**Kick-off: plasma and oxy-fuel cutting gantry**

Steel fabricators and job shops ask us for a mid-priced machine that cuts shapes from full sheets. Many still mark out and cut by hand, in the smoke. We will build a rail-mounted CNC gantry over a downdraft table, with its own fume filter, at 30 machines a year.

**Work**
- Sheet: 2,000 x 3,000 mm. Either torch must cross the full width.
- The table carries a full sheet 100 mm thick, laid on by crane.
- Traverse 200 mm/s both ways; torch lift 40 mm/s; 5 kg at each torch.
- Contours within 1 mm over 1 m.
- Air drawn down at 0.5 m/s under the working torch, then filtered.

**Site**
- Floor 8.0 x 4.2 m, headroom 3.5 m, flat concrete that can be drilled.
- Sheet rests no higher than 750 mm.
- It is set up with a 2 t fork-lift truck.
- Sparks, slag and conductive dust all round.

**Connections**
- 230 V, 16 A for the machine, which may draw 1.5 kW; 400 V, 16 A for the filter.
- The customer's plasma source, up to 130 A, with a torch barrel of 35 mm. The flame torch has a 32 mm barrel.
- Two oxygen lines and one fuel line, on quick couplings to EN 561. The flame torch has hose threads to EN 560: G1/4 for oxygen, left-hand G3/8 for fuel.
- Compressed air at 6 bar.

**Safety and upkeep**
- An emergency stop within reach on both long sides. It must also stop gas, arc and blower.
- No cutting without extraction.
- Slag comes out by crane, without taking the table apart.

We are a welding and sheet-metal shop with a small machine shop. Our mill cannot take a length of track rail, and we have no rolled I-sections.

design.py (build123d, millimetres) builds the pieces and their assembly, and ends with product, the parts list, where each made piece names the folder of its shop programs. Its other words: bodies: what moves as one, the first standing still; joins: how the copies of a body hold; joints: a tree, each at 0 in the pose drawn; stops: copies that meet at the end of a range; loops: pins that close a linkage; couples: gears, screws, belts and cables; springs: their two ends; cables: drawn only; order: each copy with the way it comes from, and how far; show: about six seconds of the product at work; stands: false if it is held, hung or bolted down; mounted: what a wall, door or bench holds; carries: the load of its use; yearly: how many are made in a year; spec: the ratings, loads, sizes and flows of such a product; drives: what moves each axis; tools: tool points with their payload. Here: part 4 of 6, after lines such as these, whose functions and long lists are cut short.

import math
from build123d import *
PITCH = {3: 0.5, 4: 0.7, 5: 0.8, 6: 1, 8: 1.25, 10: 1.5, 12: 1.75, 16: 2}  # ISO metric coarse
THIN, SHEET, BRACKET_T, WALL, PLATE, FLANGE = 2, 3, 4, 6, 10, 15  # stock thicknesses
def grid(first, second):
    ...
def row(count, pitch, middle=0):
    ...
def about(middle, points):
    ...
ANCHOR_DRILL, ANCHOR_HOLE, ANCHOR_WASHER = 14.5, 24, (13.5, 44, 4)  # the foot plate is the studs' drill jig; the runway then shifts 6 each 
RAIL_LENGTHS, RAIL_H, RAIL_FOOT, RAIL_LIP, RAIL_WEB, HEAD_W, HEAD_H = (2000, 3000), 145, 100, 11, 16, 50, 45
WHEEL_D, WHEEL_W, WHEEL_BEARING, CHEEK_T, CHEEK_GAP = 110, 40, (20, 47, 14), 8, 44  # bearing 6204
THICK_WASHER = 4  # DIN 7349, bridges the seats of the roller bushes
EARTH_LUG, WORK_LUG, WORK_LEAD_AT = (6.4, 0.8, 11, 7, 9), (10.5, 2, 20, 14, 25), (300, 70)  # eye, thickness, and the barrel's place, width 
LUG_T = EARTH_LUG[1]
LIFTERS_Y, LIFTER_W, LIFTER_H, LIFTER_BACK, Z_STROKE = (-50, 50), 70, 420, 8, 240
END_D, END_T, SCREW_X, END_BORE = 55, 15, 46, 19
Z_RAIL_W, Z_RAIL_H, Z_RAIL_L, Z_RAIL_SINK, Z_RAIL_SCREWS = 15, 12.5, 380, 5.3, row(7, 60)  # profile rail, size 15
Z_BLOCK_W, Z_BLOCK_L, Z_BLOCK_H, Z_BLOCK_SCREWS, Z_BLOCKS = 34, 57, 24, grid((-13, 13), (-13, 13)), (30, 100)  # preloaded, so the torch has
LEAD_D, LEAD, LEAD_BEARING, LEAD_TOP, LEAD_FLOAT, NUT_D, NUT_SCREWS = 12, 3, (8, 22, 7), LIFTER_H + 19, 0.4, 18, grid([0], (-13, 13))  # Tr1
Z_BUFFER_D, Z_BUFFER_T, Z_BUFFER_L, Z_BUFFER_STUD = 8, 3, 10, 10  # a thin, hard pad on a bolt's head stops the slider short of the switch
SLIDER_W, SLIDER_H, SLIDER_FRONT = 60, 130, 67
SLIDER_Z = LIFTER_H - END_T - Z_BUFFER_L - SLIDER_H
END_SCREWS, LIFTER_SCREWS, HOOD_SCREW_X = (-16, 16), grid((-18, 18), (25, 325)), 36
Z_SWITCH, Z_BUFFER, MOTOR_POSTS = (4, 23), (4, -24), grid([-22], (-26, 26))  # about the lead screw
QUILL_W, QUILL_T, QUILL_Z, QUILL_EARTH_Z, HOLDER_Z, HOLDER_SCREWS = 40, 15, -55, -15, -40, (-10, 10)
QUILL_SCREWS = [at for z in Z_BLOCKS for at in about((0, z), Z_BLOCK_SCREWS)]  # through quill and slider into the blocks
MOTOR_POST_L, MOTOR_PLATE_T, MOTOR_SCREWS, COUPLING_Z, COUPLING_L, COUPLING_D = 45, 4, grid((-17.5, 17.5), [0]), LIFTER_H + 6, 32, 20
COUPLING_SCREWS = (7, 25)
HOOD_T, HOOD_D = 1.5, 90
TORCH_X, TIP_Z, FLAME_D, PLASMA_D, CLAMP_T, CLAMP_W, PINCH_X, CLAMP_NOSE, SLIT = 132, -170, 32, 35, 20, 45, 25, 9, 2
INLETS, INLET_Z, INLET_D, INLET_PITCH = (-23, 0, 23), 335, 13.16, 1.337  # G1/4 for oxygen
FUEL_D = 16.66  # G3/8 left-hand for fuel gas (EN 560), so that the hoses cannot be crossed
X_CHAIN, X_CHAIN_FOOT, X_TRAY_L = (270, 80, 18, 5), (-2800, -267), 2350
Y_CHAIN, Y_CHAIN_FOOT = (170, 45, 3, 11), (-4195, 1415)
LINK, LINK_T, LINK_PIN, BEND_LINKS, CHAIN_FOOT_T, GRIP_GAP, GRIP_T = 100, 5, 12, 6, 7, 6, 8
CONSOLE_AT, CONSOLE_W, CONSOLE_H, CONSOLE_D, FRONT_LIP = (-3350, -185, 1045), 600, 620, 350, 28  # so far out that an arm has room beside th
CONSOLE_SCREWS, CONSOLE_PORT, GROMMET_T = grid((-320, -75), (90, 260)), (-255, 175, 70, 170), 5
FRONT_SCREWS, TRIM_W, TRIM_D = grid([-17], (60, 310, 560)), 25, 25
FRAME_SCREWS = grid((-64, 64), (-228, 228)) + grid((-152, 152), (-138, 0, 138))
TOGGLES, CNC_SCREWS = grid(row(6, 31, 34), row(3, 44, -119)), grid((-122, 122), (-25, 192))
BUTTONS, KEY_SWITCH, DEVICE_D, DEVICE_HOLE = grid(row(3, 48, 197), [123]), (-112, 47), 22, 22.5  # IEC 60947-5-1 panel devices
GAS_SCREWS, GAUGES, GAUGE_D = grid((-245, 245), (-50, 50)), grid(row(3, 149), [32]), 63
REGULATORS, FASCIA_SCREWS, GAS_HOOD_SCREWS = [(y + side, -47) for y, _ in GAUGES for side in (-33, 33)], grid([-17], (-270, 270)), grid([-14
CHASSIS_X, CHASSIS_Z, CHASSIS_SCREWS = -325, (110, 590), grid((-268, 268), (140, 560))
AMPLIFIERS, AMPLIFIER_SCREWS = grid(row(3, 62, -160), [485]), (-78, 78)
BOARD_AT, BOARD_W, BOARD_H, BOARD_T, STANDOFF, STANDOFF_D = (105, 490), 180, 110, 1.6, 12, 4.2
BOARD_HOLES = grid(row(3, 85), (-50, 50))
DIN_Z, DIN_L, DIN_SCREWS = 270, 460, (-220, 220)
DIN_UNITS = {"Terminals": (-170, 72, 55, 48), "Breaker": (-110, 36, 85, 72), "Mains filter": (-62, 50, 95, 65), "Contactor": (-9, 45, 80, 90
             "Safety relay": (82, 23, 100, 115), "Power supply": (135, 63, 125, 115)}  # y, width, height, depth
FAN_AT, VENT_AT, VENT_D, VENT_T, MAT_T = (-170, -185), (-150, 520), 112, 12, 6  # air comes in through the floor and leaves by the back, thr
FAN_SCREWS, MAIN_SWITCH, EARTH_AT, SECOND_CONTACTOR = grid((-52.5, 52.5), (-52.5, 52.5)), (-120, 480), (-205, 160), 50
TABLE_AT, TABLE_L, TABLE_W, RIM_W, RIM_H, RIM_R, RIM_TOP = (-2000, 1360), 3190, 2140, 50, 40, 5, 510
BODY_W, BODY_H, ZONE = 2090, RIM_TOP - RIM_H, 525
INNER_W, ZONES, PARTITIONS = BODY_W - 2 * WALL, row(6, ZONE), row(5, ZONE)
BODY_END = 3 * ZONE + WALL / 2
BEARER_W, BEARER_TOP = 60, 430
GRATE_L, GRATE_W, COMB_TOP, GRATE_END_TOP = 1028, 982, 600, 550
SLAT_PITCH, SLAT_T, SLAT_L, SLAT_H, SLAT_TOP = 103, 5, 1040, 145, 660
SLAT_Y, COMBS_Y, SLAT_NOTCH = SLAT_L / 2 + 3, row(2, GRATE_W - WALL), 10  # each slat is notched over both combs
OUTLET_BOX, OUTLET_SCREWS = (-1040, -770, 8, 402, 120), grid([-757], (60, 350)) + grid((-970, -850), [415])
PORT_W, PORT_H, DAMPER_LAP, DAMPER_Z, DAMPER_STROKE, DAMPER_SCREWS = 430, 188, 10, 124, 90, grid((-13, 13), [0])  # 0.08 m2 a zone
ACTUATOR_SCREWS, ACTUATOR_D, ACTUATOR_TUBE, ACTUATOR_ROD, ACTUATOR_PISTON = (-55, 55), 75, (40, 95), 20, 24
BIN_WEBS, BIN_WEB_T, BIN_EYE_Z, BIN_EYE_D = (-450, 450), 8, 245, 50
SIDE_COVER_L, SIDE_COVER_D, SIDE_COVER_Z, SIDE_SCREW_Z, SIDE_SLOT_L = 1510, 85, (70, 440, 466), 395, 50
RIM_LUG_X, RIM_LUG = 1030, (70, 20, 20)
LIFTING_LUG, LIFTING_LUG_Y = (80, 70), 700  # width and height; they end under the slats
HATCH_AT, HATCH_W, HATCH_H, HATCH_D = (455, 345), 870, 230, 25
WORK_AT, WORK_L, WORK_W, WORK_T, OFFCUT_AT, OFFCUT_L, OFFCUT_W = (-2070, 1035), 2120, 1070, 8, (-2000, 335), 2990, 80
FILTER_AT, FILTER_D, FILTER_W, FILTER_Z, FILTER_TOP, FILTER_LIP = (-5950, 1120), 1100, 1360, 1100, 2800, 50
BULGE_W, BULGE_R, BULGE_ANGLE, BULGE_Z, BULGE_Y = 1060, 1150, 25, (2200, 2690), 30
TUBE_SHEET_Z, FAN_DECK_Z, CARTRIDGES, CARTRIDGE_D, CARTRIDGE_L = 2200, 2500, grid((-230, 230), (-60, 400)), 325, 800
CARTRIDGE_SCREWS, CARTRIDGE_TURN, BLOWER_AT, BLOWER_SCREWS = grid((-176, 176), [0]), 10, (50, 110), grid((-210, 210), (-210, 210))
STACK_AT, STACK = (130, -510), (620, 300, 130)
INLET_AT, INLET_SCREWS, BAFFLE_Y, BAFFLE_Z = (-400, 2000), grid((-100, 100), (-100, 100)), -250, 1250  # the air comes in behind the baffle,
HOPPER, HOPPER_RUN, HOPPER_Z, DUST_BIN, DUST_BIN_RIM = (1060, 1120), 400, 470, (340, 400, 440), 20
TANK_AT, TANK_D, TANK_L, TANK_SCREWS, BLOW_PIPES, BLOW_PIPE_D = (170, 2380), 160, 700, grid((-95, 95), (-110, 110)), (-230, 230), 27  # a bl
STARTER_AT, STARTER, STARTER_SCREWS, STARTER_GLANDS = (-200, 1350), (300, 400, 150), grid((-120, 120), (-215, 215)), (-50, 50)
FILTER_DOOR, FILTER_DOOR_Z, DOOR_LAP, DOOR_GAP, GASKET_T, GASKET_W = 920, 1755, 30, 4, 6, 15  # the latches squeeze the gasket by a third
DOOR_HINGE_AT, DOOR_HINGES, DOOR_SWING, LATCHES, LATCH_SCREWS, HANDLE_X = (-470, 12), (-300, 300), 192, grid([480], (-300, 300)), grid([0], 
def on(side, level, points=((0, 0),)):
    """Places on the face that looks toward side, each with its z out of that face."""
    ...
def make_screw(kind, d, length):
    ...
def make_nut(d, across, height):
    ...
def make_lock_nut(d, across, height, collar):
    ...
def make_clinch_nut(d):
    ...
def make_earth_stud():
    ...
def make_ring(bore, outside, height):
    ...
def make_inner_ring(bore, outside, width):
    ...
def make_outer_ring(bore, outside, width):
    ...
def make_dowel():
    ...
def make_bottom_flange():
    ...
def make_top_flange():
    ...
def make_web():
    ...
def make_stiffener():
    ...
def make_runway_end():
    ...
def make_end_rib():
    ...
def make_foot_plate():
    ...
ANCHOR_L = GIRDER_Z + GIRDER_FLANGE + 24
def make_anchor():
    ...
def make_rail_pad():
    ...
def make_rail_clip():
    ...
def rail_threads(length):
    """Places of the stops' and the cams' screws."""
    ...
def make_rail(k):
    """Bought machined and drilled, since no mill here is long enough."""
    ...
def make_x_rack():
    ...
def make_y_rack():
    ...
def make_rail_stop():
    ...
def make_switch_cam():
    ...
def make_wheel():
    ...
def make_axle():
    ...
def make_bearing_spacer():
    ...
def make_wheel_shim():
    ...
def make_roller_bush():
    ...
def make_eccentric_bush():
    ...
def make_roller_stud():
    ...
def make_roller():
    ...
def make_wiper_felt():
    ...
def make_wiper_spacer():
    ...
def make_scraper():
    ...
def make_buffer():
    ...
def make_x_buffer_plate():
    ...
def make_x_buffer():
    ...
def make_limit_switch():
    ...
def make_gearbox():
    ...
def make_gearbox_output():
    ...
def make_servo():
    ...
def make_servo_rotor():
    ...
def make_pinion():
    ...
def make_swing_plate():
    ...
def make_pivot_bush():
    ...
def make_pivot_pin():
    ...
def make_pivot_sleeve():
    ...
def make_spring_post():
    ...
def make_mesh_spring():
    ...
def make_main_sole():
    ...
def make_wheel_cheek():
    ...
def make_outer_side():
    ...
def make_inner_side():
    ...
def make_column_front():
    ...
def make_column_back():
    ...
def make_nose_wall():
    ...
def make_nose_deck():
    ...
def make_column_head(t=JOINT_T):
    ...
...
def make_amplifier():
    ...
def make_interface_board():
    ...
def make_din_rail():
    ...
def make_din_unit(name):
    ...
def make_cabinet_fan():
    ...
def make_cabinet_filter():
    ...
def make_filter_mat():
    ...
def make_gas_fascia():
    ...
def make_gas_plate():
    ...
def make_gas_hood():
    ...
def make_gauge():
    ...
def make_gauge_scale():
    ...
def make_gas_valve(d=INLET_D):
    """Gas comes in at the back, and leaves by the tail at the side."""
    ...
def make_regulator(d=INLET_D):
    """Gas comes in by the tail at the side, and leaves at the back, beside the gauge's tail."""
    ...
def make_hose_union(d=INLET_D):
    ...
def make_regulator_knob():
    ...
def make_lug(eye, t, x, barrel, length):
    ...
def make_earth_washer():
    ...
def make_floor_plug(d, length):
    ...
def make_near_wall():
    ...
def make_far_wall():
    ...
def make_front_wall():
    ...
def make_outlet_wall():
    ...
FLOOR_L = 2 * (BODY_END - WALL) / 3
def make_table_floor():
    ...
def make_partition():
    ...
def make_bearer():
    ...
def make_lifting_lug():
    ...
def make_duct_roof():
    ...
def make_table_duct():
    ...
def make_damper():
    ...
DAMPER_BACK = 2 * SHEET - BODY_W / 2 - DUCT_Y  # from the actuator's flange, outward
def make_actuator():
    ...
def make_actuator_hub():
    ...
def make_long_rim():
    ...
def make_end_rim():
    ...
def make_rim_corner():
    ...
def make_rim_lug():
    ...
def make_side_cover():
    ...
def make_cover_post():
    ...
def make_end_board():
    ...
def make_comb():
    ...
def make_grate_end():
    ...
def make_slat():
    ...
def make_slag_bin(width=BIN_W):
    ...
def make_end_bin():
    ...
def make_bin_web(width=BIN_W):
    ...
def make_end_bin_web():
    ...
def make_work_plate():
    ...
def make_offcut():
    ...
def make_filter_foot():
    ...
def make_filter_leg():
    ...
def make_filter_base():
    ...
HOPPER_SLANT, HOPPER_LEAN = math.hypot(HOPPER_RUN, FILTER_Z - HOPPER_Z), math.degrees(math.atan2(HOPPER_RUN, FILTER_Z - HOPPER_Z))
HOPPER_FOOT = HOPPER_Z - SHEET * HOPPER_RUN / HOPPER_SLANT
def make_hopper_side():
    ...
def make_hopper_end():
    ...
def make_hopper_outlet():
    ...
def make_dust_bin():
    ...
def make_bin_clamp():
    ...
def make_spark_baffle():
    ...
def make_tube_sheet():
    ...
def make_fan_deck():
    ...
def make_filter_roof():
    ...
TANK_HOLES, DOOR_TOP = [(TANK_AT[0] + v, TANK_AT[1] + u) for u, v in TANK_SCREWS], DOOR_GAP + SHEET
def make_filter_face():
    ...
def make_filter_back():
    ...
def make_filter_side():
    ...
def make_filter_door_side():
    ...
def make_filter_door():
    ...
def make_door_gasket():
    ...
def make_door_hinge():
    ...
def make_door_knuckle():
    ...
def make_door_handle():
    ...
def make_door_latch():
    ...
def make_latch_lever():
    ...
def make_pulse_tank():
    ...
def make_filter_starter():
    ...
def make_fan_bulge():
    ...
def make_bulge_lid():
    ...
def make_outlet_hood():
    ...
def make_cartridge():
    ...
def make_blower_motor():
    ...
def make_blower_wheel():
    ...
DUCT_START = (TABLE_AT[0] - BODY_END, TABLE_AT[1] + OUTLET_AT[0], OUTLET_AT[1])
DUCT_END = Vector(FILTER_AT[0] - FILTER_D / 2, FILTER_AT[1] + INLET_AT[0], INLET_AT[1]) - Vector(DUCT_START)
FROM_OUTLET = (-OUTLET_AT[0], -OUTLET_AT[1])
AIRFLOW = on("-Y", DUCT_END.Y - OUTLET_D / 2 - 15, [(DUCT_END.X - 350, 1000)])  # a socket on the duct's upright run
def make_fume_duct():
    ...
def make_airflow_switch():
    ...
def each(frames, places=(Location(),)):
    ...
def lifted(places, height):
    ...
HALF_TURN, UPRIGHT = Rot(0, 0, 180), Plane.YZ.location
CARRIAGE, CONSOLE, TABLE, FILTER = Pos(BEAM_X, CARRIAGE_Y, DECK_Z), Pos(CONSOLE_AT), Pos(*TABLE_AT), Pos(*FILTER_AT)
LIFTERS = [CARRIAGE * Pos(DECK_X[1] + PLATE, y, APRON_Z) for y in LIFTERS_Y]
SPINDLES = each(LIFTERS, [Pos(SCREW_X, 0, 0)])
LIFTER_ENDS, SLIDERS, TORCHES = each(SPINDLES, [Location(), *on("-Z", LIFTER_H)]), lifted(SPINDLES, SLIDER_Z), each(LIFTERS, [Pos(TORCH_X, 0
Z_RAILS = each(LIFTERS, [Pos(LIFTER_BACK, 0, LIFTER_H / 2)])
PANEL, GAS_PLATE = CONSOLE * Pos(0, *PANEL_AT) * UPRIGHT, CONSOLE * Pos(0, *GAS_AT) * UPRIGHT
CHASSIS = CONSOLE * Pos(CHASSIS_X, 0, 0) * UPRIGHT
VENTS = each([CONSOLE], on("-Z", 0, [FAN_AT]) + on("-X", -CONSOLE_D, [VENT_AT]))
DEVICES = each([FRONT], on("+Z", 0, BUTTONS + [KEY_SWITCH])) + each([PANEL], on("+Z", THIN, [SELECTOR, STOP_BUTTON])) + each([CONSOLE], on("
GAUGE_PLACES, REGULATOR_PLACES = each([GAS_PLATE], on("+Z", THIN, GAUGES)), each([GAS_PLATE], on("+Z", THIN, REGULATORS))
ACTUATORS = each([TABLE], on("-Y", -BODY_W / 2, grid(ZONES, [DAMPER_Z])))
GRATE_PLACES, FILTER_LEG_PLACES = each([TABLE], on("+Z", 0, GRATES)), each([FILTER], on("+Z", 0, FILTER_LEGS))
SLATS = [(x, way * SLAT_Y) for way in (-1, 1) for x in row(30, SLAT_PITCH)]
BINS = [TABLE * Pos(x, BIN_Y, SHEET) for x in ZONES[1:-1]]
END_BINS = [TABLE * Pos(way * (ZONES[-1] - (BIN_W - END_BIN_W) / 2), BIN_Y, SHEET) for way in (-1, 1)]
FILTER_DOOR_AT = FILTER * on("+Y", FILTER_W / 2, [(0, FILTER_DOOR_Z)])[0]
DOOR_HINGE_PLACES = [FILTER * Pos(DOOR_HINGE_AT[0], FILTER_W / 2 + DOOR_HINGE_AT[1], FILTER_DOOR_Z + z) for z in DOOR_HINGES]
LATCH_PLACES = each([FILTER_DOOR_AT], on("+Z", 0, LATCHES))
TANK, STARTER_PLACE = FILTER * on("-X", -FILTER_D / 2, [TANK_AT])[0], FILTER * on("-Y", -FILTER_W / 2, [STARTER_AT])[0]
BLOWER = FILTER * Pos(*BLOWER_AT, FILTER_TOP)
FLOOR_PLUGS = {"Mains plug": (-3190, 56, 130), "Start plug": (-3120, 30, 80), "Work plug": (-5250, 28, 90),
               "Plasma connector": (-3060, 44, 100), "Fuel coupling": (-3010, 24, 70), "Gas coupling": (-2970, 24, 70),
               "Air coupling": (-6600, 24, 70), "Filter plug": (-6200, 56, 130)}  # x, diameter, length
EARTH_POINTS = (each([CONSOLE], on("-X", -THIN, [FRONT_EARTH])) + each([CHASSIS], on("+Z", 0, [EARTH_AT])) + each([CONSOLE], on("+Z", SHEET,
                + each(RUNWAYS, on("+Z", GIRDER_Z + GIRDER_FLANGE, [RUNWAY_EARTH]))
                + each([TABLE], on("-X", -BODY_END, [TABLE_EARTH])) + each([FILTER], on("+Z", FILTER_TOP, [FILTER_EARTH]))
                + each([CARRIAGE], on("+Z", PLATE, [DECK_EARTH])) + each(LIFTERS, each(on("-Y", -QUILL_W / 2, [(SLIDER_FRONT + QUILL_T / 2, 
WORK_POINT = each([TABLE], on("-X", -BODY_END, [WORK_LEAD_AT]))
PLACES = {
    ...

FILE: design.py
    "Z rail screw": each(Z_RAILS, on("+X", Z_RAIL_H - Z_RAIL_SINK, grid([0], Z_RAIL_SCREWS))),
    "Z block": each(LIFTERS, [Pos(LIFTER_BACK, 0, SLIDER_Z + z) for z in Z_BLOCKS]),
    "Motor post": each(SPINDLES, on("+Z", LIFTER_H, MOTOR_POSTS)),
    "Motor post screw": each(SPINDLES, on("+Z", MOTOR_Z, MOTOR_POSTS)),
    "Z buffer bolt": each(LIFTER_ENDS, on("+Z", END_T, [Z_BUFFER])),
    "Z buffer": each(LIFTER_ENDS, on("+Z", END_T + Z_BUFFER_L, [Z_BUFFER])),
    "Slider": SLIDERS,
    "Lead screw": SPINDLES,
    "Lead nut": SLIDERS,
    "Lead nut screw": each(SLIDERS, on("-Z", -5, NUT_SCREWS)),
    "Coupling": lifted(SPINDLES, COUPLING_Z),
    "Coupling screw": each(lifted(SPINDLES, COUPLING_Z), on("+X", 9.5, grid([0], COUPLING_SCREWS))),
    **{name: lifted(SPINDLES, MOTOR_Z) for name in ("Motor plate", "Lifter motor", "Lifter motor shaft")},
    "Lifter motor screw": each(SPINDLES, on("-Z", MOTOR_Z - MOTOR_PLATE_T, MOTOR_SCREWS)),
    "Quill": each(LIFTERS, [Pos(SLIDER_FRONT, 0, 0)]),
    "Quill screw": each(LIFTERS, on("+X", SLIDER_FRONT + QUILL_T, about((0, SLIDER_Z), QUILL_SCREWS))),
    "Hood screw": each(LIFTERS, [at for side, way in (("+Y", 1), ("-Y", -1)) for at in on(side, way * (LIFTER_W / 2 + HOOD_T), grid([HOOD_SCREW_X], END_Z))]),
    "Holder screw": each(LIFTERS, on("-X", SLIDER_FRONT, grid(HOLDER_SCREWS, [HOLDER_Z]))),
    "Breakaway holder": lifted(TORCHES[:1], HOLDER_Z - TIP_Z),
    **{name: TORCHES[:1] for name in ("Plasma torch", "Ohmic cap")},
    "Torch clamp": lifted(TORCHES[1:], HOLDER_Z - TIP_Z),
    "Pinch screw": each(TORCHES[1:], on("+Y", CLAMP_W / 2, [(PINCH_X, HOLDER_Z - TIP_Z)])),
    "Flame torch": TORCHES[1:],
    "Igniter": TORCHES[1:],
    "Fuel arrestor": each(TORCHES[1:], on("+Z", INLET_Z, grid([0], INLETS[:1]))),
    "Flashback arrestor": each(TORCHES[1:], on("+Z", INLET_Z, grid([0], INLETS[1:]))),
    # console
    **{name: [CONSOLE] for name in ("Console shell", "Console floor", "Console front", "Chassis", "Gas fascia", "Gas hood")},
    "Console roof": lifted([CONSOLE], CONSOLE_H - SHEET),
    "Console screw": each([CONSOLE], on("+Z", SHEET, CONSOLE_SCREWS)),
    "Cable grommet": [CONSOLE * Pos(*CONSOLE_PORT[:2], SHEET)],
    "Front screw": each([CONSOLE], on("-Y", -CONSOLE_W / 2, FRONT_SCREWS)),
    "Shell nut": each([CONSOLE], on("+Y", THIN - SHELL_Y, FRONT_SCREWS) + on("-Y", SHELL_Y - THIN, FRONT_SCREWS) + on("+X", THIN - CONSOLE_D, about(VENT_AT, FAN_SCREWS))),
    "Frame nut": each([PANEL], on("-Z", -THIN, FRAME_SCREWS)),
    "Fascia nut": each([GAS_PLATE], on("-Z", -THIN, GAS_SCREWS)),
    "Roof nut": each([CONSOLE], on("-Z", CONSOLE_H - SHEET, FASCIA_SCREWS + GAS_HOOD_SCREWS)),
    "Chassis nut": each([CONSOLE], on("+X", THIN + SHEET - CONSOLE_D, CHASSIS_SCREWS)) + each([CHASSIS], on("-Z", -SHEET, [EARTH_AT])),
    "Amplifier nut": each([CHASSIS], on("-Z", -SHEET, AMPLIFIER_HOLES + DIN_HOLES)),
    "Earth stud": lifted(EARTH_POINTS[:1], -THIN),
    "Console trim": [CONSOLE * Pos(0, CONSOLE_W / 2, 0)],
    "Trim screw": each([CONSOLE], on("+Y", CONSOLE_W / 2 + TRIM_W, FRONT_SCREWS)),
    **{name: [PANEL] for name in ("Panel plate", "CNC", "CNC display", "CNC keys", "CNC toggles")},
    "Panel frame": lifted([PANEL], THIN),
    "Panel screw": each([PANEL], on("+Z", THIN + SHEET, FRAME_SCREWS) + on("+Z", THIN, CNC_SCREWS)),
    "Off button": DEVICES[:1],
    "Push button": DEVICES[1:3],
    "Key switch": DEVICES[3:4],
    "Selector": DEVICES[4:5],
    "Stop collar": DEVICES[5:6],
    "Stop button": lifted(DEVICES[5:6], 1),
    "Main switch": DEVICES[6:],
    "Device nut": each(DEVICES, on("-Z", -THIN)),
    "Chassis screw": each([CONSOLE], on("-X", -CONSOLE_D, CHASSIS_SCREWS)),
    "Amplifier": each([CHASSIS], on("+Z", 0, AMPLIFIERS)),
    "Amplifier screw": each([CHASSIS], on("+Z", 4, AMPLIFIER_HOLES) + on("+Z", 1, DIN_HOLES)),
    "Standoff": each([CHASSIS], on("+Z", -SHEET, about(BOARD_AT, BOARD_HOLES))),
    "Interface board": [CHASSIS * Pos(*BOARD_AT, STANDOFF - SHEET)],
    "Board screw": each([CHASSIS], on("+Z", STANDOFF - SHEET + BOARD_T, about(BOARD_AT, BOARD_HOLES))),
    "DIN rail": [CHASSIS * Pos(0, DIN_Z, 0)],
    **{name: [CHASSIS * Pos(y + k * SECOND_CONTACTOR, DIN_Z, 0) for k in range(1 + (name == "Contactor"))] for name, (y, *_) in DIN_UNITS.items()},
    "Cabinet fan": each([CONSOLE], on("+Z", SHEET, [FAN_AT])),
    **{name: VENTS for name in ("Cabinet filter", "Filter mat")},
    "Fan screw": each(VENTS, on("+Z", VENT_T, FAN_SCREWS)),
    "Roof screw": each([CONSOLE], on("+Z", CONSOLE_H + THIN, FASCIA_SCREWS + GAS_HOOD_SCREWS)),
    "Gas plate": [GAS_PLATE],
    "Gas plate screw": each([GAS_PLATE], on("+Z", THIN, GAS_SCREWS)),
    **{name: GAUGE_PLACES[:1] for name in ("Fuel gauge", "Fuel gauge scale")},
    **{name: GAUGE_PLACES[1:] for name in ("Gauge", "Gauge scale")},
    "Gauge nut": each(GAUGE_PLACES, on("-Z", -THIN)),
    "Fuel union": each(REGULATOR_PLACES[:2], on("-Z", -62)),
    "Hose union": each(REGULATOR_PLACES[2:], on("-Z", -62)),
    "Fuel valve": REGULATOR_PLACES[:1],
    "Fuel regulator": REGULATOR_PLACES[1:2],
    "Gas valve": REGULATOR_PLACES[2::2],
    "Regulator": REGULATOR_PLACES[3::2],
    **{name: REGULATOR_PLACES for name in ("Regulator nut", "Regulator knob")},
    # table
    "Table floor": [TABLE * Pos(x, 0, 0) for x in row(3, FLOOR_L)],
    **{name: [TABLE * Pos(0, way * (BODY_W - WALL) / 2, 0) * turn for turn in (Location(), HALF_TURN)] for name, way in (("Near wall", -1), ("Far wall", 1))},
    "Front wall": [TABLE * Pos(BODY_END - WALL / 2, 0, 0)],
    "Outlet wall": [TABLE * Pos(WALL / 2 - BODY_END, 0, 0)],
    "Partition": [TABLE * Pos(x, 0, 0) for x in PARTITIONS],
    **{name: [TABLE * Pos(x, 0, 0) for x in ZONES] for name in ("Table duct", "Duct roof")},
    "Bearer": [TABLE * Pos(x, 0, BEARER_TOP - PLATE) for x in (BEARER_W / 2 + WALL - BODY_END, *PARTITIONS, BODY_END - WALL - BEARER_W / 2)],
    "Lifting lug": [TABLE * Pos(x, y, BEARER_TOP) for x in (PARTITIONS[0], PARTITIONS[-1]) for y in (-LIFTING_LUG_Y, LIFTING_LUG_Y)],
    "Long rim": [TABLE * Pos(0, way * (TABLE_W - RIM_W) / 2, RIM_TOP - RIM_H / 2) for way in (-1, 1)],
    "End rim": [TABLE * Pos(way * (TABLE_L - RIM_W) / 2, 0, RIM_TOP - RIM_H / 2) * Rot(0, 0, 90) for way in (-1, 1)],
    "Rim corner": [TABLE * Pos(u * (TABLE_L / 2 - RIM_W), v * (TABLE_W / 2 - RIM_W), BODY_H) * Rot(0, 0, 90 * k) for k, (u, v) in enumerate(((1, 1), (-1, 1), (-1, -1), (1, -1)))],
    "Rim lug": [TABLE * Pos(RIM_LUG_X, (RIM_W - TABLE_W) / 2, RIM_TOP)],
    "End board": [TABLE * Pos(BODY_END + HATCH_D, *HATCH_AT) * UPRIGHT * Rot(180, 0, 0)],

    "Cover post": each([TABLE], on("-Y", -BODY_W / 2, grid(ZONES, [SIDE_SCREW_Z]))),
    "Side cover": [TABLE * Pos(x, -BODY_W / 2, 0) for x in (ZONES[1], ZONES[4])],
    "Side cover screw": each([TABLE], on("-Y", -BODY_W / 2 - SIDE_COVER_D, grid(ZONES, [SIDE_SCREW_Z]))),
    "Damper": lifted(ACTUATORS, DAMPER_BACK - SHEET),
    "Damper screw": each(ACTUATORS, on("-Z", DAMPER_BACK - SHEET, DAMPER_SCREWS)),
    "Actuator": ACTUATORS,
    "Actuator hub": ACTUATORS,
    "Actuator screw": each(ACTUATORS, on("+Z", 5, grid(ACTUATOR_SCREWS, [0]))),
    "Slag bin": BINS,
    "End bin": END_BINS,
    "Bin web": each(BINS, [Pos(0, y, 0) for y in BIN_WEBS]),
    "End bin web": each(END_BINS, [Pos(0, y, 0) for y in BIN_WEBS]),
    "Comb": each(GRATE_PLACES, [Pos(0, y, 0) for y in COMBS_Y]),
    "Grate end": each(GRATE_PLACES, [Pos(x, 0, 0) for x in row(3, GRATE_L / 2 - WALL - 3)]),  # each stands on a bearer, and parts two zones
    "Slat": each([TABLE], on("+Z", SLAT_TOP - SLAT_H, SLATS)),
    "Work plate": [Pos(*WORK_AT, SLAT_TOP)],
    "Offcut": [Pos(*OFFCUT_AT, SLAT_TOP)],
    # filter
    "Filter foot": FILTER_LEG_PLACES,
    "Filter leg": lifted(FILTER_LEG_PLACES, PLATE),
    **{name: lifted([FILTER], z) for name, z in (("Filter base", FILTER_Z), ("Tube sheet", TUBE_SHEET_Z), ("Fan deck", FAN_DECK_Z), ("Filter roof", FILTER_TOP - WALL))},
    **{name: [FILTER * Rot(0, 0, turn + half) * Pos(0, -width / 2, FILTER_Z) * Rot(90 + HOPPER_LEAN, 0, 0) for half in (0, 180)]
       for name, turn, width in (("Hopper side", 0, HOPPER[1]), ("Hopper end", 90, HOPPER[0]))},
    "Hopper outlet": lifted([FILTER], HOPPER_FOOT),
    "Dust bin": lifted([FILTER], HOPPER_FOOT - WALL),
    "Bin clamp": [FILTER * turn * Pos(DUST_BIN[0] / 2 + DUST_BIN_RIM, 0, HOPPER_FOOT - WALL) for turn in (Location(), HALF_TURN)],
    "Spark baffle": [FILTER * Pos(0, BAFFLE_Y, BAFFLE_Z)],
    "Filter face": [FILTER],
    "Filter back": [FILTER * HALF_TURN],
    "Filter side": [FILTER * Pos(0, (SHEET - FILTER_W) / 2, 0)],
    "Filter door side": [FILTER * Pos(0, (FILTER_W - SHEET) / 2, 0)],
    **{name: lifted([FILTER_DOOR_AT], DOOR_GAP) for name in ("Filter door", "Door gasket")},
    **{name: DOOR_HINGE_PLACES for name in ("Door hinge", "Door knuckle")},
    "Door handle": [FILTER_DOOR_AT * Pos(HANDLE_X, 0, DOOR_TOP)],
    **{name: LATCH_PLACES for name in ("Door latch", "Latch lever")},
    "Filter door screw": each(LATCH_PLACES, on("+Z", SHEET, LATCH_SCREWS)),
    "Filter door nut": each(LATCH_PLACES, on("-Z", -SHEET, LATCH_SCREWS)),
    "Pulse tank": [TANK],
    "Filter starter": [STARTER_PLACE],
    "Filter fitting screw": each([TANK], on("+Z", BRACKET_T, TANK_SCREWS)) + each([STARTER_PLACE], on("+Z", BRACKET_T, STARTER_SCREWS)),
    "Filter back nut": each([FILTER], on("+X", SHEET - FILTER_D / 2, about(INLET_AT, INLET_SCREWS) + TANK_HOLES)),
    "Filter side nut": each([STARTER_PLACE], on("-Z", -SHEET, STARTER_SCREWS)),
    "Fan bulge": [FILTER * Pos(FILTER_D / 2, BULGE_Y, BULGE_Z[0])],
    "Bulge lid": [FILTER * Pos(FILTER_D / 2, BULGE_Y, z) for z in (BULGE_Z[0], BULGE_Z[1] - SHEET)],
    "Outlet hood": each([FILTER], on("-Z", FILTER_TOP + STACK[2], [STACK_AT])),
    "Cartridge": each([FILTER], on("+Z", TUBE_SHEET_Z, CARTRIDGES)),
    "Filter screw": each([FILTER], on("-Z", TUBE_SHEET_Z - 6, [at for middle in CARTRIDGES for at in about(middle, CARTRIDGE_SCREWS)])) + each([BLOWER], on("+Z", 8, BLOWER_SCREWS)),
    "Blower motor": [BLOWER],
    "Blower wheel": [BLOWER],
    "Earth washer": EARTH_POINTS,
    "Earth lug": lifted(EARTH_POINTS, LUG_T),
    "Earth nut": lifted(EARTH_POINTS[:1], 2 * LUG_T),
    "Earth screw": lifted(EARTH_POINTS[1:], 2 * LUG_T),
    "Work lug": WORK_POINT,
    "Work bolt": lifted(WORK_POINT, WORK_LUG[1]),
    "Work nut": each(WORK_POINT, on("-Z", -WALL)),
    "Fume duct": [Pos(DUCT_START)],
    "Airflow switch": each([Pos(DUCT_START)], AIRFLOW),
    "Duct screw": each([Pos(DUCT_START)], on("-X", -WALL, about(FROM_OUTLET, OUTLET_SCREWS)) + on("-X", DUCT_END.X - BRACKET_T, about((DUCT_END.Y, DUCT_END.Z), INLET_SCREWS))),
}

# Screws: standard, thread and length. Those of drives, rollers, lifters and blower are set with thread locker
SCREWS = {
    "Jack screw": ("ISO4017", 12, 40), "Clip bolt": ("ISO4017", 10, 35), "X rack screw": ("ISO4762", 6, 50), "Rail stop screw": ("ISO4762", 8, 25), "Cam screw": ("ISO4762", 6, 35),
    "Work bolt": ("ISO4017", 10, 20), "X chain arm screw": ("ISO4762", 6, 10), "X chain screw": ("ISO4762", 6, 12), "Nose screw": ("ISO7380", 5, 10), "Guard screw": ("ISO7380", 5, 8), "Y guard screw": ("ISO7380", 5, 10),
    "Service screw": ("ISO7380", 5, 8), "Leg screw": ("ISO7380", 5, 8), "Scraper screw": ("ISO7380", 5, 20), "Pinion screw": ("ISO4026", 5, 6), "Gearbox screw": ("ISO4762", 5, 25), "Pivot screw": ("ISO4762", 8, 30),
    "Post screw": ("ISO10642", 5, 25), "Spring rod": ("ROD", 8, 90), "Beam bolt": ("ISO4017", 12, 30), "End cover screw": ("ISO7380", 5, 10), "Profile rail screw": ("ISO4762", 5, 16),
    "Guide bar screw": ("ISO7380", 6, 25), "Y rack screw": ("ISO10642", 5, 30), "Y chain foot screw": ("ISO4762", 6, 20), "Y chain screw": ("ISO4762", 6, 12), "Block screw": ("ISO4762", 5, 16),
    "Apron screw": ("ISO10642", 5, 20), "Mast screw": ("ISO4762", 6, 16), "Deck screw": ("ISO4762", 5, 16), "Lifter screw": ("ISO4762", 6, 18), "Lifter end screw": ("ISO10642", 5, 16),
    "Z rail screw": ("ISO4762", 4, 14), "Motor post screw": ("ISO4762", 6, 60), "Lead nut screw": ("ISO7380", 4, 12), "Coupling screw": ("ISO4026", 4, 6), "Lifter motor screw": ("ISO4762", 4, 10),
    "Quill screw": ("ISO4762", 4, 55), "Hood screw": ("ISO7380", 4, 8), "Holder screw": ("ISO4762", 6, 25), "Pinch screw": ("ISO4762", 6, 40), "Console screw": ("ISO4762", 8, 12),
    "Front screw": ("ISO7380", 4, 8), "Trim screw": ("ISO4762", 4, 35), "Panel screw": ("ISO7380", 4, 10), "Chassis screw": ("ISO7380", 6, 10), "Earth screw": ("ISO4762", 6, 12),
    "Amplifier screw": ("ISO7380", 4, 10), "Board screw": ("ISO4762", 3, 6), "Fan screw": ("ISO7380", 4, 20), "Roof screw": ("ISO7380", 5, 8), "Gas plate screw": ("ISO7380", 4, 8),
    "Side cover screw": ("ISO7380", 6, 12), "Actuator screw": ("ISO4762", 5, 12), "Damper screw": ("ISO7380", 5, 10),
    "Filter fitting screw": ("ISO4762", 6, 12), "Filter door screw": ("ISO7380", 6, 10), "Filter screw": ("ISO4762", 6, 16), "Duct screw": ("ISO4762", 6, 12),
}


# Self-clinching nuts: thread, and the sheet that each is pressed into
CLINCH_NUTS = {"Shell nut": (4, "Console shell"), "Frame nut": (4, "Console front"), "Fascia nut": (4, "Gas fascia"), "Roof nut": (5, "Console roof"), "Chassis nut": (6, "Chassis"),
               "Amplifier nut": (4, "Chassis"), "Filter door nut": (6, "Filter door side"), "Filter back nut": (6, "Filter back"), "Filter side nut": (6, "Filter side")}


def placed(name, piece):
    return [place * piece for place in PLACES[name]]


def screwed(name):
    return placed(name, make_screw(*SCREWS[name]))


if __name__ == "__main__":
    assembly = Compound(children=[
        *placed("Foot plate", make_foot_plate()),  # Foot plate
        *placed("Bottom flange", make_bottom_flange()),  # Bottom flange
        *placed("Web", make_web()),  # Web
        *placed("Top flange", make_top_flange()),  # Top flange
        *placed("Stiffener", make_stiffener()),  # Stiffener
        *placed("Runway end", make_runway_end()),  # Runway end
        *placed("End rib", make_end_rib()),  # End rib
        *screwed("Jack screw"),  # Jack screw
        *placed("Jack nut", make_nut(12, 18, 6)),  # Jack nut
        *placed("Anchor", make_anchor()),  # Anchor
        *placed("Anchor washer", make_ring(*ANCHOR_WASHER)),  # Anchor washer
        *placed("Anchor nut", make_nut(12, 18, 10.8)),  # Anchor nut
        *placed("Rail pad", make_rail_pad()),  # Rail pad
        *placed("Rail clip", make_rail_clip()),  # Rail clip
        *screwed("Clip bolt"),  # Clip bolt
        *placed("Short rail", make_rail(0)),  # Short rail
        *placed("Long rail", make_rail(1)),  # Long rail
        *placed("X rack", make_x_rack()),  # X rack
        *screwed("X rack screw"),  # X rack screw
        *placed("Rail stop", make_rail_stop()),  # Rail stop
        *screwed("Rail stop screw"),  # Rail stop screw
        *placed("Switch cam", make_switch_cam()),  # Switch cam
        *screwed("Cam screw"),  # Cam screw
        *placed("X tray", make_x_tray()),  # X tray
        *placed("Tray anchor", make_floor_anchor(SHEET)),  # Tray anchor
        *placed("X chain foot", make_chain_link(X_CHAIN, foot=True)),  # X chain foot
        *placed("X chain link", make_chain_link(X_CHAIN)),  # X chain link
        *placed("Chain anchor", make_floor_anchor(SHEET + CHAIN_FOOT_T)),  # Chain anchor
        *placed("X chain arm", make_x_chain_arm()),  # X chain arm
        *screwed("X chain arm screw"),  # X chain arm screw
        *placed("X chain grip", make_chain_grip(X_CHAIN)),  # X chain grip
        *screwed("X chain screw"),  # X chain screw
        *placed("Mains plug", make_floor_plug(*FLOOR_PLUGS["Mains plug"][1:])),  # Mains plug
        *placed("Start plug", make_floor_plug(*FLOOR_PLUGS["Start plug"][1:])),  # Start plug
        *placed("Work plug", make_floor_plug(*FLOOR_PLUGS["Work plug"][1:])),  # Work plug
        *placed("Plasma connector", make_floor_plug(*FLOOR_PLUGS["Plasma connector"][1:])),  # Plasma connector
        *placed("Gas coupling", make_floor_plug(*FLOOR_PLUGS["Gas coupling"][1:])),  # Gas coupling
        *placed("Fuel coupling", make_floor_plug(*FLOOR_PLUGS["Fuel coupling"][1:])),  # Fuel coupling
        *placed("Air coupling", make_floor_plug(*FLOOR_PLUGS["Air coupling"][1:])),  # Air coupling
        *placed("Filter plug", make_floor_plug(*FLOOR_PLUGS["Filter plug"][1:])),  # Filter plug
        *placed("Main sole", make_main_sole()),  # Main sole
        *placed("Drive guard", make_drive_guard()),  # Drive guard
        *placed("Wheel cheek", make_wheel_cheek()),  # Wheel cheek
        *placed("Outer side", make_outer_side()),  # Outer side
        *placed("Inner side", make_inner_side()),  # Inner side
        *placed("Column front", make_column_front()),  # Column front
        *placed("Column back", make_column_back()),  # Column back
        *placed("Nose wall", make_nose_wall()),  # Nose wall
        *placed("Nose deck", make_nose_deck()),  # Nose deck
        *placed("Column head", make_column_head()),  # Column head
        *placed("Console post", make_console_post()),  # Console post
        *placed("Console seat", make_console_seat()),  # Console seat
        *placed("Nose cover", make_nose_cover()),  # Nose cover
        *screwed("Nose screw"),  # Nose screw
        *screwed("Guard screw"),  # Guard screw
        *placed("Pinion shield", make_pinion_shield()),  # Pinion shield
        *placed("Service cover", make_service_cover()),  # Service cover
        *screwed("Service screw"),  # Service screw
        *placed("Far sole", make_far_sole()),  # Far sole
        *placed("Far guard", make_far_guard()),  # Far guard
        *placed("Far cheek", make_far_cheek()),  # Far cheek
        *placed("Far end", make_far_end()),  # Far end
        *placed("Far top", make_far_top()),  # Far top
        *placed("Leg", make_leg()),  # Leg
        *placed("Leg grommet", make_leg_grommet()),  # Leg grommet
        *placed("Leg cover", make_leg_cover()),  # Leg cover
        *placed("Stop box", make_stop_box()),  # Stop box
        *screwed("Leg screw"),  # Leg screw
        *placed("Leg head", make_leg_head()),  # Leg head
        *placed("Wheel", make_wheel()),  # Wheel
        *placed("Wheel bearing outer", make_outer_ring(*WHEEL_BEARING)),  # Wheel bearing outer
        *placed("Wheel bearing inner", make_inner_ring(*WHEEL_BEARING)),  # Wheel bearing inner
        *placed("Bearing spacer", make_bearing_spacer()),  # Bearing spacer
        *placed("Wheel shim", make_wheel_shim()),  # Wheel shim
        *placed("Axle", make_axle()),  # Axle
        *placed("Axle washer", make_ring(17, 30, 3)),  # Axle washer
        *placed("Axle nut", make_lock_nut(16, 24, 14.8, 19.6)),  # Axle nut
        *placed("Roller bush", make_roller_bush()),  # Roller bush
        *placed("Eccentric bush", make_eccentric_bush()),  # Eccentric bush
        *placed("Roller stud", make_roller_stud()),  # Roller stud
        *placed("Roller", make_roller()),  # Roller
        *placed("Roller washer", make_ring(10.5, 25, THICK_WASHER)),  # Roller washer
        *placed("Roller nut", make_nut(10, 16, 5)),  # Roller nut
        *placed("Wiper felt", make_wiper_felt()),  # Wiper felt
        *placed("Wiper spacer", make_wiper_spacer()),  # Wiper spacer
        *placed("Scraper", make_scraper()),  # Scraper
        *placed("X buffer plate", make_x_buffer_plate()),  # X buffer plate
        *placed("X buffer", make_x_buffer()),  # X buffer
        *screwed("Scraper screw"),  # Scraper screw
        *placed("Buffer", make_buffer()),  # Buffer
        *placed("Limit switch", make_limit_switch()),  # Limit switch
        *placed("Switch nut", make_nut(8, 13, 4)),  # Switch nut
        *placed("Gearbox", make_gearbox()),  # Gearbox
        *placed("Servo", make_servo()),  # Servo
        *placed("Servo rotor", make_servo_rotor()),  # Servo rotor
        *placed("Swing plate", make_swing_plate()),  # Swing plate
        *placed("Spring post", make_spring_post()),  # Spring post
        *placed("Gearbox output", make_gearbox_output()),  # Gearbox output
        *placed("Pinion", make_pinion()),  # Pinion
        *screwed("Pinion screw"),  # Pinion screw
        *screwed("Gearbox screw"),  # Gearbox screw
        *placed("Pivot bush", make_pivot_bush()),  # Pivot bush
        *placed("Pivot pin", make_pivot_pin()),  # Pivot pin
        *placed("Pivot sleeve", make_pivot_sleeve()),  # Pivot sleeve
        *screwed("Pivot screw"),  # Pivot screw
        *screwed("Post screw"),  # Post screw
        *screwed("Spring rod"),  # Spring rod
        *placed("Position nut", make_nut(8, 13, 4)),  # Position nut
        *placed("Mesh spring", make_mesh_spring()),  # Mesh spring
        *placed("Spring washer", make_ring(8.4, 16, 1.6)),  # Spring washer
        *placed("Spring nut", make_lock_nut(8, 13, 6.8, 9.2)),  # Spring nut
        *placed("Beam", make_beam()),  # Beam
        *placed("Beam end cover", make_beam_end_cover()),  # Beam end cover
        *placed("Main foot", make_main_foot()),  # Main foot
        *placed("Far foot", make_far_foot()),  # Far foot
        *placed("Beam cap", make_beam_cap()),  # Beam cap
        *placed("Beam dowel", make_dowel()),  # Beam dowel
        *placed("Beam washer", make_ring(13, 24, 2.5)),  # Beam washer
        *screwed("Beam bolt"),  # Beam bolt
        *screwed("End cover screw"),  # End cover screw
        *placed("Guide seat", make_guide_seat()),  # Guide seat
        *placed("Bar seat", make_bar_seat()),  # Bar seat
        *placed("Profile rail", make_profile_rail()),  # Profile rail
        *screwed("Profile rail screw"),  # Profile rail screw
        *placed("Guide bar", make_guide_bar()),  # Guide bar
        *screwed("Guide bar screw"),  # Guide bar screw
        *placed("Y rack", make_y_rack()),  # Y rack
        *screwed("Y rack screw"),  # Y rack screw
        *placed("Y stop", make_y_stop()),  # Y stop
        *placed("Trough arm", make_trough_arm()),  # Trough arm
        *placed("Y trough", make_y_trough()),  # Y trough
        *placed("Y chain foot", make_chain_link(Y_CHAIN, foot=True)),  # Y chain foot
        *placed("Y chain link", make_chain_link(Y_CHAIN)),  # Y chain link
        *screwed("Y chain foot screw"),  # Y chain foot screw
        *placed("Y chain foot nut", make_lock_nut(6, 10, 5.2, 7)),  # Y chain foot nut
        *placed("Y chain grip", make_chain_grip(Y_CHAIN)),  # Y chain grip
        *screwed("Y chain screw"),  # Y chain screw
        *placed("Carriage deck", make_carriage_deck()),  # Carriage deck
        *placed("Roller tongue", make_roller_tongue()),  # Roller tongue
        *placed("Striker", make_striker()),  # Striker
        *placed("Chain mast", make_chain_mast()),  # Chain mast
        *placed("Y guard", make_y_guard()),  # Y guard
        *screwed("Y guard screw"),  # Y guard screw
        *placed("Guide block", make_guide_block()),  # Guide block
        *screwed("Block screw"),  # Block screw
        *placed("Carriage apron", make_carriage_apron()),  # Carriage apron
        *screwed("Apron screw"),  # Apron screw
        *screwed("Mast screw"),  # Mast screw
        *placed("Valve block", make_valve_block()),  # Valve block
        *placed("Junction box", make_junction_box()),  # Junction box
        *placed("Plate sensor", make_plate_sensor()),  # Plate sensor
        *screwed("Deck screw"),  # Deck screw
        *placed("Lifter back", make_lifter_back()),  # Lifter back
        *placed("Lifter hood", make_lifter_hood()),  # Lifter hood
        *screwed("Lifter screw"),  # Lifter screw
        *placed("Lifter end", make_lifter_end()),  # Lifter end
        *screwed("Lifter end screw"),  # Lifter end screw
        *placed("Lead bearing outer", make_outer_ring(*LEAD_BEARING)),  # Lead bearing outer
        *placed("Lead bearing inner", make_inner_ring(*LEAD_BEARING)),  # Lead bearing inner
        *placed("Z rail", make_z_rail()),  # Z rail
        *screwed("Z rail screw"),  # Z rail screw
        *placed("Z block", make_z_block()),  # Z block
        *placed("Motor post", make_motor_post()),  # Motor post
        *screwed("Motor post screw"),  # Motor post screw
        *placed("Z buffer bolt", make_z_buffer_bolt()),  # Z buffer bolt
        *placed("Z buffer", make_z_buffer()),  # Z buffer
        *placed("Slider", make_slider()),  # Slider
        *placed("Lead screw", make_lead_screw()),  # Lead screw
        *placed("Lead nut", make_lead_nut()),  # Lead nut
        *screwed("Lead nut screw"),  # Lead nut screw
        *placed("Coupling", make_coupling()),  # Coupling
        *screwed("Coupling screw"),  # Coupling screw
        *placed("Motor plate", make_motor_plate()),  # Motor plate
        *placed("Lifter motor", make_lifter_motor()),  # Lifter motor
        *placed("Lifter motor shaft", make_lifter_motor_shaft()),  # Lifter motor shaft
        *screwed("Lifter motor screw"),  # Lifter motor screw
        *placed("Quill", make_quill()),  # Quill
        *screwed("Quill screw"),  # Quill screw
        *screwed("Hood screw"),  # Hood screw
        *screwed("Holder screw"),  # Holder screw
        *placed("Breakaway holder", make_breakaway_holder()),  # Breakaway holder
        *placed("Plasma torch", make_plasma_torch()),  # Plasma torch
        *placed("Ohmic cap", make_ohmic_cap()),  # Ohmic cap
        *placed("Torch clamp", make_torch_clamp()),  # Torch clamp
        *screwed("Pinch screw"),  # Pinch screw
        *placed("Flame torch", make_flame_torch()),  # Flame torch
        *placed("Igniter", make_igniter()),  # Igniter
        *placed("Fuel arrestor", make_flashback_arrestor(FUEL_D)),  # Fuel arrestor
        *placed("Flashback arrestor", make_flashback_arrestor()),  # Flashback arrestor
        *placed("Console shell", make_console_shell()),  # Console shell
        *placed("Console floor", make_console_floor()),  # Console floor
        *placed("Console front", make_console_front()),  # Console front
        *placed("Chassis", make_chassis()),  # Chassis
        *placed("Gas fascia", make_gas_fascia()),  # Gas fascia
        *placed("Gas hood", make_gas_hood()),  # Gas hood
        *placed("Console roof", make_console_roof()),  # Console roof
        *screwed("Console screw"),  # Console screw
        *placed("Cable grommet", make_cable_grommet()),  # Cable grommet
        *screwed("Front screw"),  # Front screw
        *placed("Shell nut", make_clinch_nut(4)),  # Shell nut
        *placed("Frame nut", make_clinch_nut(4)),  # Frame nut
        *placed("Fascia nut", make_clinch_nut(4)),  # Fascia nut
        *placed("Roof nut", make_clinch_nut(5)),  # Roof nut
        *placed("Chassis nut", make_clinch_nut(6)),  # Chassis nut
        *placed("Amplifier nut", make_clinch_nut(4)),  # Amplifier nut
        *placed("Earth stud", make_earth_stud()),  # Earth stud
        *placed("Earth nut", make_nut(6, 10, 5.2)),  # Earth nut
        *placed("Console trim", make_console_trim()),  # Console trim
        *screwed("Trim screw"),  # Trim screw
        *placed("Panel plate", make_panel_plate()),  # Panel plate
        *placed("CNC", make_cnc()),  # CNC
        *placed("CNC display", make_cnc_display()),  # CNC display
        *placed("CNC keys", make_cnc_keys()),  # CNC keys
        *placed("CNC toggles", make_cnc_toggles()),  # CNC toggles
        *placed("Panel frame", make_panel_frame()),  # Panel frame
        *screwed("Panel screw"),  # Panel screw
        *placed("Off button", make_push_button()),  # Off button
        *placed("Push button", make_push_button()),  # Push button
        *placed("Key switch", make_turn_switch(9, 18)),  # Key switch
        *placed("Selector", make_turn_switch(14, 12)),  # Selector
        *placed("Stop collar", make_ring(DEVICE_HOLE, 50, 1)),  # Stop collar
        *placed("Stop button", make_stop_button()),  # Stop button
        *placed("Main switch", make_turn_switch(24, 14)),  # Main switch
        *placed("Device nut", make_nut(DEVICE_D, 27, 6)),  # Device nut
        *screwed("Chassis screw"),  # Chassis screw
        *placed("Amplifier", make_amplifier()),  # Amplifier
        *screwed("Amplifier screw"),  # Amplifier screw
        *placed("Standoff", make_ring(3, STANDOFF_D, STANDOFF)),  # Standoff
        *placed("Interface board", make_interface_board()),  # Interface board
        *screwed("Board screw"),  # Board screw
        *placed("DIN rail", make_din_rail()),  # DIN rail
        *placed("Terminals", make_din_unit("Terminals")),  # Terminals
        *placed("Breaker", make_din_unit("Breaker")),  # Breaker
        *placed("Mains filter", make_din_unit("Mains filter")),  # Mains filter
        *placed("Contactor", make_din_unit("Contactor")),  # Contactor
        *placed("Safety relay", make_din_unit("Safety relay")),  # Safety relay
        *placed("Power supply", make_din_unit("Power supply")),  # Power supply
        *placed("Cabinet fan", make_cabinet_fan()),  # Cabinet fan
        *placed("Cabinet filter", make_cabinet_filter()),  # Cabinet filter
        *placed("Filter mat", make_filter_mat()),  # Filter mat
        *screwed("Fan screw"),  # Fan screw
        *screwed("Roof screw"),  # Roof screw
        *placed("Gas plate", make_gas_plate()),  # Gas plate
        *screwed("Gas plate screw"),  # Gas plate screw
        *placed("Fuel gauge", make_gauge()),  # Fuel gauge
        *placed("Fuel gauge scale", make_gauge_scale()),  # Fuel gauge scale
        *placed("Gauge", make_gauge()),  # Gauge
        *placed("Gauge scale", make_gauge_scale()),  # Gauge scale
        *placed("Gauge nut", make_ring(GAUGE_D, 72, 8)),  # Gauge nut
        *placed("Hose union", make_hose_union()),  # Hose union
        *placed("Fuel union", make_hose_union(FUEL_D)),  # Fuel union
        *placed("Fuel valve", make_gas_valve(FUEL_D)),  # Fuel valve
        *placed("Fuel regulator", make_regulator(FUEL_D)),  # Fuel regulator
        *placed("Gas valve", make_gas_valve()),  # Gas valve
        *placed("Regulator", make_regulator()),  # Regulator
        *placed("Regulator nut", make_nut(DEVICE_D, 27, 6)),  # Regulator nut
        *placed("Regulator knob", make_regulator_knob()),  # Regulator knob
        *placed("Table floor", make_table_floor()),  # Table floor
        *placed("Near wall", make_near_wall()),  # Near wall
        *placed("Far wall", make_far_wall()),  # Far wall
        *placed("Front wall", make_front_wall()),  # Front wall
        *placed("Outlet wall", make_outlet_wall()),  # Outlet wall
        *placed("Partition", make_partition()),  # Partition
        *placed("Table duct", make_table_duct()),  # Table duct
        *placed("Duct roof", make_duct_roof()),  # Duct roof
        *placed("Bearer", make_bearer()),  # Bearer
        *placed("Lifting lug", make_lifting_lug()),  # Lifting lug
        *placed("Long rim", make_long_rim()),  # Long rim
        *placed("End rim", make_end_rim()),  # End rim
        *placed("Rim corner", make_rim_corner()),  # Rim corner
        *placed("Rim lug", make_rim_lug()),  # Rim lug
        *placed("End board", make_end_board()),  # End board
        *placed("Cover post", make_cover_post()),  # Cover post
        *placed("Side cover", make_side_cover()),  # Side cover
        *screwed("Side cover screw"),  # Side cover screw
        *placed("Damper", make_damper()),  # Damper
        *screwed("Damper screw"),  # Damper screw
        *placed("Actuator", make_actuator()),  # Actuator
        *placed("Actuator hub", make_actuator_hub()),  # Actuator hub
        *screwed("Actuator screw"),  # Actuator screw
        *placed("Slag bin", make_slag_bin()),  # Slag bin
        *placed("End bin", make_end_bin()),  # End bin
        *placed("Bin web", make_bin_web()),  # Bin web
        *placed("End bin web", make_end_bin_web()),  # End bin web
        *placed("Comb", make_comb()),  # Comb
        *placed("Grate end", make_grate_end()),  # Grate end
        *placed("Slat", make_slat()),  # Slat
        *placed("Work plate", make_work_plate()),  # Work plate
        *placed("Offcut", make_offcut()),  # Offcut
        *placed("Filter foot", make_filter_foot()),  # Filter foot
        *placed("Filter leg", make_filter_leg()),  # Filter leg
        *placed("Filter base", make_filter_base()),  # Filter base
        *placed("Hopper side", make_hopper_side()),  # Hopper side
        *placed("Hopper end", make_hopper_end()),  # Hopper end
        *placed("Hopper outlet", make_hopper_outlet()),  # Hopper outlet
        *placed("Dust bin", make_dust_bin()),  # Dust bin
        *placed("Bin clamp", make_bin_clamp()),  # Bin clamp
        *placed("Spark baffle", make_spark_baffle()),  # Spark baffle
        *placed("Tube sheet", make_tube_sheet()),  # Tube sheet
        *placed("Fan deck", make_fan_deck()),  # Fan deck
        *placed("Filter roof", make_filter_roof()),  # Filter roof
        *placed("Filter face", make_filter_face()),  # Filter face
        *placed("Filter back", make_filter_back()),  # Filter back
        *placed("Filter side", make_filter_side()),  # Filter side
        *placed("Filter door side", make_filter_door_side()),  # Filter door side
        *placed("Filter door", make_filter_door()),  # Filter door
        *placed("Door gasket", make_door_gasket()),  # Door gasket
        *placed("Door hinge", make_door_hinge()),  # Door hinge
        *placed("Door knuckle", make_door_knuckle()),  # Door knuckle
        *placed("Door handle", make_door_handle()),  # Door handle
        *placed("Door latch", make_door_latch()),  # Door latch
        *placed("Latch lever", make_latch_lever()),  # Latch lever
        *screwed("Filter door screw"),  # Filter door screw
        *placed("Filter door nut", make_clinch_nut(6)),  # Filter door nut
        *placed("Pulse tank", make_pulse_tank()),  # Pulse tank
        *placed("Filter starter", make_filter_starter()),  # Filter starter
        *screwed("Filter fitting screw"),  # Filter fitting screw
        *placed("Filter back nut", make_clinch_nut(6)),  # Filter back nut
        *placed("Filter side nut", make_clinch_nut(6)),  # Filter side nut
        *placed("Fan bulge", make_fan_bulge()),  # Fan bulge
        *placed("Bulge lid", make_bulge_lid()),  # Bulge lid
        *placed("Outlet hood", make_outlet_hood()),  # Outlet hood
        *placed("Cartridge", make_cartridge()),  # Cartridge
        *screwed("Filter screw"),  # Filter screw
        *placed("Blower motor", make_blower_motor()),  # Blower motor
        *placed("Blower wheel", make_blower_wheel()),  # Blower wheel
        *placed("Earth washer", make_earth_washer()),  # Earth washer
        *placed("Earth lug", make_lug(*EARTH_LUG)),  # Earth lug
        *screwed("Earth screw"),  # Earth screw
        *placed("Work lug", make_lug(*WORK_LUG)),  # Work lug
        *screwed("Work bolt"),  # Work bolt
        *placed("Work nut", make_nut(10, 16, 8.4)),  # Work nut
        *placed("Fume duct", make_fume_duct()),  # Fume duct
        *placed("Airflow switch", make_airflow_switch()),  # Airflow switch
        *screwed("Duct screw"),  # Duct screw
    ])


# Copies by name
def every(name, *numbers):
    return [f"{name}-{k}" for k in numbers or range(1, len(PLACES[name]) + 1)]


def all_of(*names):
    return [copy for name in names for copy in every(name)]


def share(k, count, *names):
    """The copies that belong to the k-th of count like units."""
    return [copy for name in names for copy in every(name)[k * len(PLACES[name]) // count:(k + 1) * len(PLACES[name]) // count]]


def stretch(first, last):
    names = list(PLACES)
    return all_of(*names[names.index(first):names.index(last) + 1])


def place_of(copy):
    name, k = copy.rsplit("-", 1)
    return PLACES[name][int(k) - 1]


def point(place, *local):
    return [round(c, 3) for c in (place * Pos(*local or (0, 0, 0))).position]


def way_of(place, side="+Z"):
    return [round(c, 4) for c in (place * on(side, 0)[0]).z_axis.direction]


# What each piece is made of, or bought as
S235, DC01, C45, ALUMINIUM = "mild steel S235", "steel DC01", "steel C45", "aluminium 6061-T6"
RUNWAY_BLUE, GANTRY_BLUE, COVER_BLUE, FILTER_BLUE = "#1d4f9c paint", "#232a7a paint", "#2440b4 paint", "#1668b0 paint"
TABLE_GREEN, PALE_BLUE, CONSOLE_GREY, BLACK, SCALE = "#5b7a80 paint", "#7fb0c4 paint", "#b9bbb8 paint", "black plastic", "#4a4038 steel"


def made(material, finish, *names, **more):
    return {name: {"folder": name.lower().replace(" ", "_"), "material": material, "finish": finish, **more} for name in names}


def bought(name, text, finish, material, grams, *lists):
    return {name: {"bought": text, "finish": finish, "material": material, "grams": grams, **({"threads": sum(lists, [])} if lists else {})}}


def threads(places, d, depth, pitch=None, male=False):
    return [{"male": male, "d": d, "pitch": pitch or PITCH[d], "from": point(at), "to": point(at, 0, 0, -depth)} for at in places]


GEAR_MOTOR = "AC servo motor 230 V 200 W 3000 rpm with encoder and planetary gearbox 30:1"
BLOCK_BUFFER, Z_GUIDE_SET = "rubber block buffer 48 x 20 x 30, bonded to its plate", "linear guide size 15, rail 380 long with two sealed, preloaded blocks"
STOP_BOLT = "stop bolt M4 x 10 with bonded polyurethane pad 8 x 3, 90 Shore A"
LIFTER_MOTOR, LEAD_SET, FOLLOWER = "DC gear motor 24 V 30 W 800 rpm with encoder and 0.1 Nm brake that closes without current", "lead screw Tr12x3 with bronze nut, ends machined", "cam follower KR26"
LEAD_BEARING_C3 = "ball bearing 608-2RS C3"
CONTROLLER, GUIDE_SET = "cutting CNC 24 V 40 W with display, keys and toggles", "linear guide size 20, rail 2400 long with two sealed blocks"
DAMPER_DRIVE, BLOWER_UNIT = "self-locking linear actuator 24 V 20 W, 450 N, stroke 90, with bus address", "motor 400 V 4 kW 2900 rpm with radial fan wheel"
DOOR_HINGE, TURN_LATCH = "weld-on lift-off hinge 100 x 16", "wedge turn latch with friction spring"
CABINET_FILTER, OXYGEN_GAUGE, FUEL_GAUGE = "louvred cabinet air filter 150, IP54, with mat", "panel pressure gauge 63 for oxygen, 0 to 16 bar", "panel pressure gauge 63 for fuel gas, 0 to 2.5 bar"
DEVICE_THREAD, NUT_THREAD = threads(on("+Z", 0), DEVICE_D, 16, 1.5, True), threads(on("+Z", 6), DEVICE_D, 6, 1.5)
PIECES = {
    **made(S235, RUNWAY_BLUE, "Bottom flange", "Web", "Top flange", "Stiffener", "Runway end", "End rib", "Rail pad"),
    **made(S235, "blackened steel", "Rail clip", "Rail stop", "Switch cam", "Spring post", "Striker", "Roller tongue"),
    **made(S235, "zinc steel", "Foot plate", "Motor plate"),
    **made(C45, "#403a36 steel", "X rack", "Y rack", "Guide bar"),
    **made(C45, "blackened steel", "Pinion", "Axle", "Roller bush", "Eccentric bush", "Pivot pin", "Pivot sleeve"),
    **made(C45, "zinc steel", "Quill"),
    **made("free-cutting steel 11SMnPb30", "blackened steel", "Bearing spacer", "Wheel shim", "Coupling", "Motor post"),
    **made("alloy steel 42CrMo4", "steel", "Wheel"),
    **made("phosphor bronze", "bronze", "Pivot bush"),
    **made("spring steel", "steel", "Mesh spring"),
    **made("felt", "grey felt", "Wiper felt"),
    **made("brass C260", "brass", "Scraper"),
    **made("rubber NBR", "black rubber", "Cable grommet"),
    **made(S235, GANTRY_BLUE, "Main sole", "Wheel cheek", "Outer side", "Inner side", "Column front", "Column back", "Nose wall", "Nose deck", "Column head", "Console post", "Console seat",
           "Far sole", "Far cheek", "Far end", "Far top", "Leg", "Leg head", "Beam", "Main foot", "Far foot", "Beam cap", "Guide seat", "Bar seat", "Y stop", "Trough arm", "Y trough", "X chain arm"),
    **made(DC01, GANTRY_BLUE, "Service cover", "Far guard", "Pinion shield", "Leg cover"),
    **made(DC01, COVER_BLUE, "Nose cover", "Drive guard", "Panel frame"),
    **made(ALUMINIUM, COVER_BLUE, "Console trim"),
    **made(DC01, "#1c1c1e paint", "Beam end cover", "Lifter hood", "Y guard"),
    **made(S235, "#1c1c1e paint", "Chain mast"),
    **made(ALUMINIUM, "aluminium", "Swing plate", "Carriage deck", "Carriage apron", "Lifter back", "Lifter end", "Slider", "Torch clamp"),

    **made(DC01, CONSOLE_GREY, "Console shell", "Console floor", "Console roof", "Console front", "Gas fascia", "Gas hood"),
    **made(DC01, "#d5d7d8 paint", "Panel plate", "Gas plate"),
    **made("galvanised steel DX51D", "zinc steel", "Chassis", "X tray"),
    **made("FR4", "green plastic", "Interface board"),
    **made(S235, TABLE_GREEN, "Near wall", "Far wall", "Front wall", "Outlet wall", "Long rim", "End rim", "Rim corner", "Rim lug", "End board", "Cover post"),
    **made(DC01, PALE_BLUE, "Side cover"),
    **made(S235, SCALE, "Table floor", "Partition", "Table duct", "Duct roof", "Bearer", "Lifting lug", "Damper", "Slag bin", "End bin", "Bin web", "End bin web",
           "Comb", "Grate end", "Slat"),  # bare, for the heat and the cutting current
    "Work plate": {"bought": "steel plate 8 mm, partly cut out", "finish": "#8c7a68 steel", "material": "steel", "prop": True},
    "Offcut": {"bought": "steel plate 8 mm, strip", "finish": "#b08a58 steel", "material": "steel", "prop": True},
    **made(S235, FILTER_BLUE, "Filter foot", "Filter leg", "Filter base", "Tube sheet", "Fan deck", "Filter roof", "Filter face", "Filter side", "Filter door side", "Filter door",
           "Fan bulge", "Bulge lid", "Outlet hood", "Filter back", "Hopper side", "Hopper end", "Hopper outlet", "Spark baffle"),
    **{name: {"bought": f"{kind} M{d}x{length}"} for name, (kind, d, length) in SCREWS.items()},
    **{name: {"bought": f"CLINCH M{d}"} for name, (d, _) in CLINCH_NUTS.items()},
    **{name: {"bought": text} for name, text in {
        "Earth stud": "STUD M6x12", "Earth nut": "ISO4032 M6", "Work nut": "ISO4032 M10", "Y chain foot nut": "ISO7040 M6",
        "Jack nut": "ISO4035 M12", "Anchor nut": "ISO4032 M12", "Axle washer": "ISO7089 M16", "Axle nut": "ISO7040 M16", "Roller nut": "ISO4035 M10x1", "Switch nut": "ISO4035 M8x1",
        "Position nut": "ISO4035 M8", "Spring washer": "ISO7089 M8", "Spring nut": "ISO7040 M8", "Beam dowel": "ISO2338 10x24", "Beam washer": "ISO7089 M12",
        "Standoff": "STANDOFF M3x12", "Wheel bearing outer": "BEARING 6204", "Wheel bearing inner": "BEARING 6204"}.items()},
    **bought("Tray anchor", "hammer-in floor anchor 6 with flat head", "zinc steel", "steel", 4),
    **bought("Chain anchor", "long hammer-in floor anchor 6 with flat head", "zinc steel", "steel", 5),
    **bought("Roller washer", "thick washer DIN 7349 10.5 x 25 x 4, 200 HV", "zinc steel", "steel", 13),
    **bought("Wiper spacer", "spacer sleeve 8 x 5.3 x 5", "zinc steel", "steel", 1),
    **bought("Anchor", "bonded floor anchor stud M12", "zinc steel", "steel", 50, threads(on("+Z", ANCHOR_L), 12, ANCHOR_L, male=True)),
    **bought("Anchor washer", "large washer DIN 440 13.5 x 44 x 4", "zinc steel", "steel", 43),
    **{k: v for name, length in zip(("Short rail", "Long rail"), RAIL_LENGTHS) for k, v in bought(
        name, f"machined crane rail {RAIL_H} high, {length} long, drilled", "#aaa69e steel", "steel", 41.5 * length, threads(rail_threads(length)[0], 8, 20), threads(rail_threads(length)[1], 6, 15)).items()},
    **bought("X chain link", "steel drag chain link 270 x 80, pitch 100", "#b4b2ac steel", "steel", 1500),
    **bought("X chain foot", "fixed end of steel drag chain 270 x 80, with strain relief", "#b4b2ac steel", "steel", 1900),
    **bought("X chain grip", "moving end bracket for steel drag chain 270 x 80, with strain relief", "#b4b2ac steel", "steel", 1700, threads(on("+Z", 0, chain_screws(X_CHAIN)), 6, GRIP_T)),
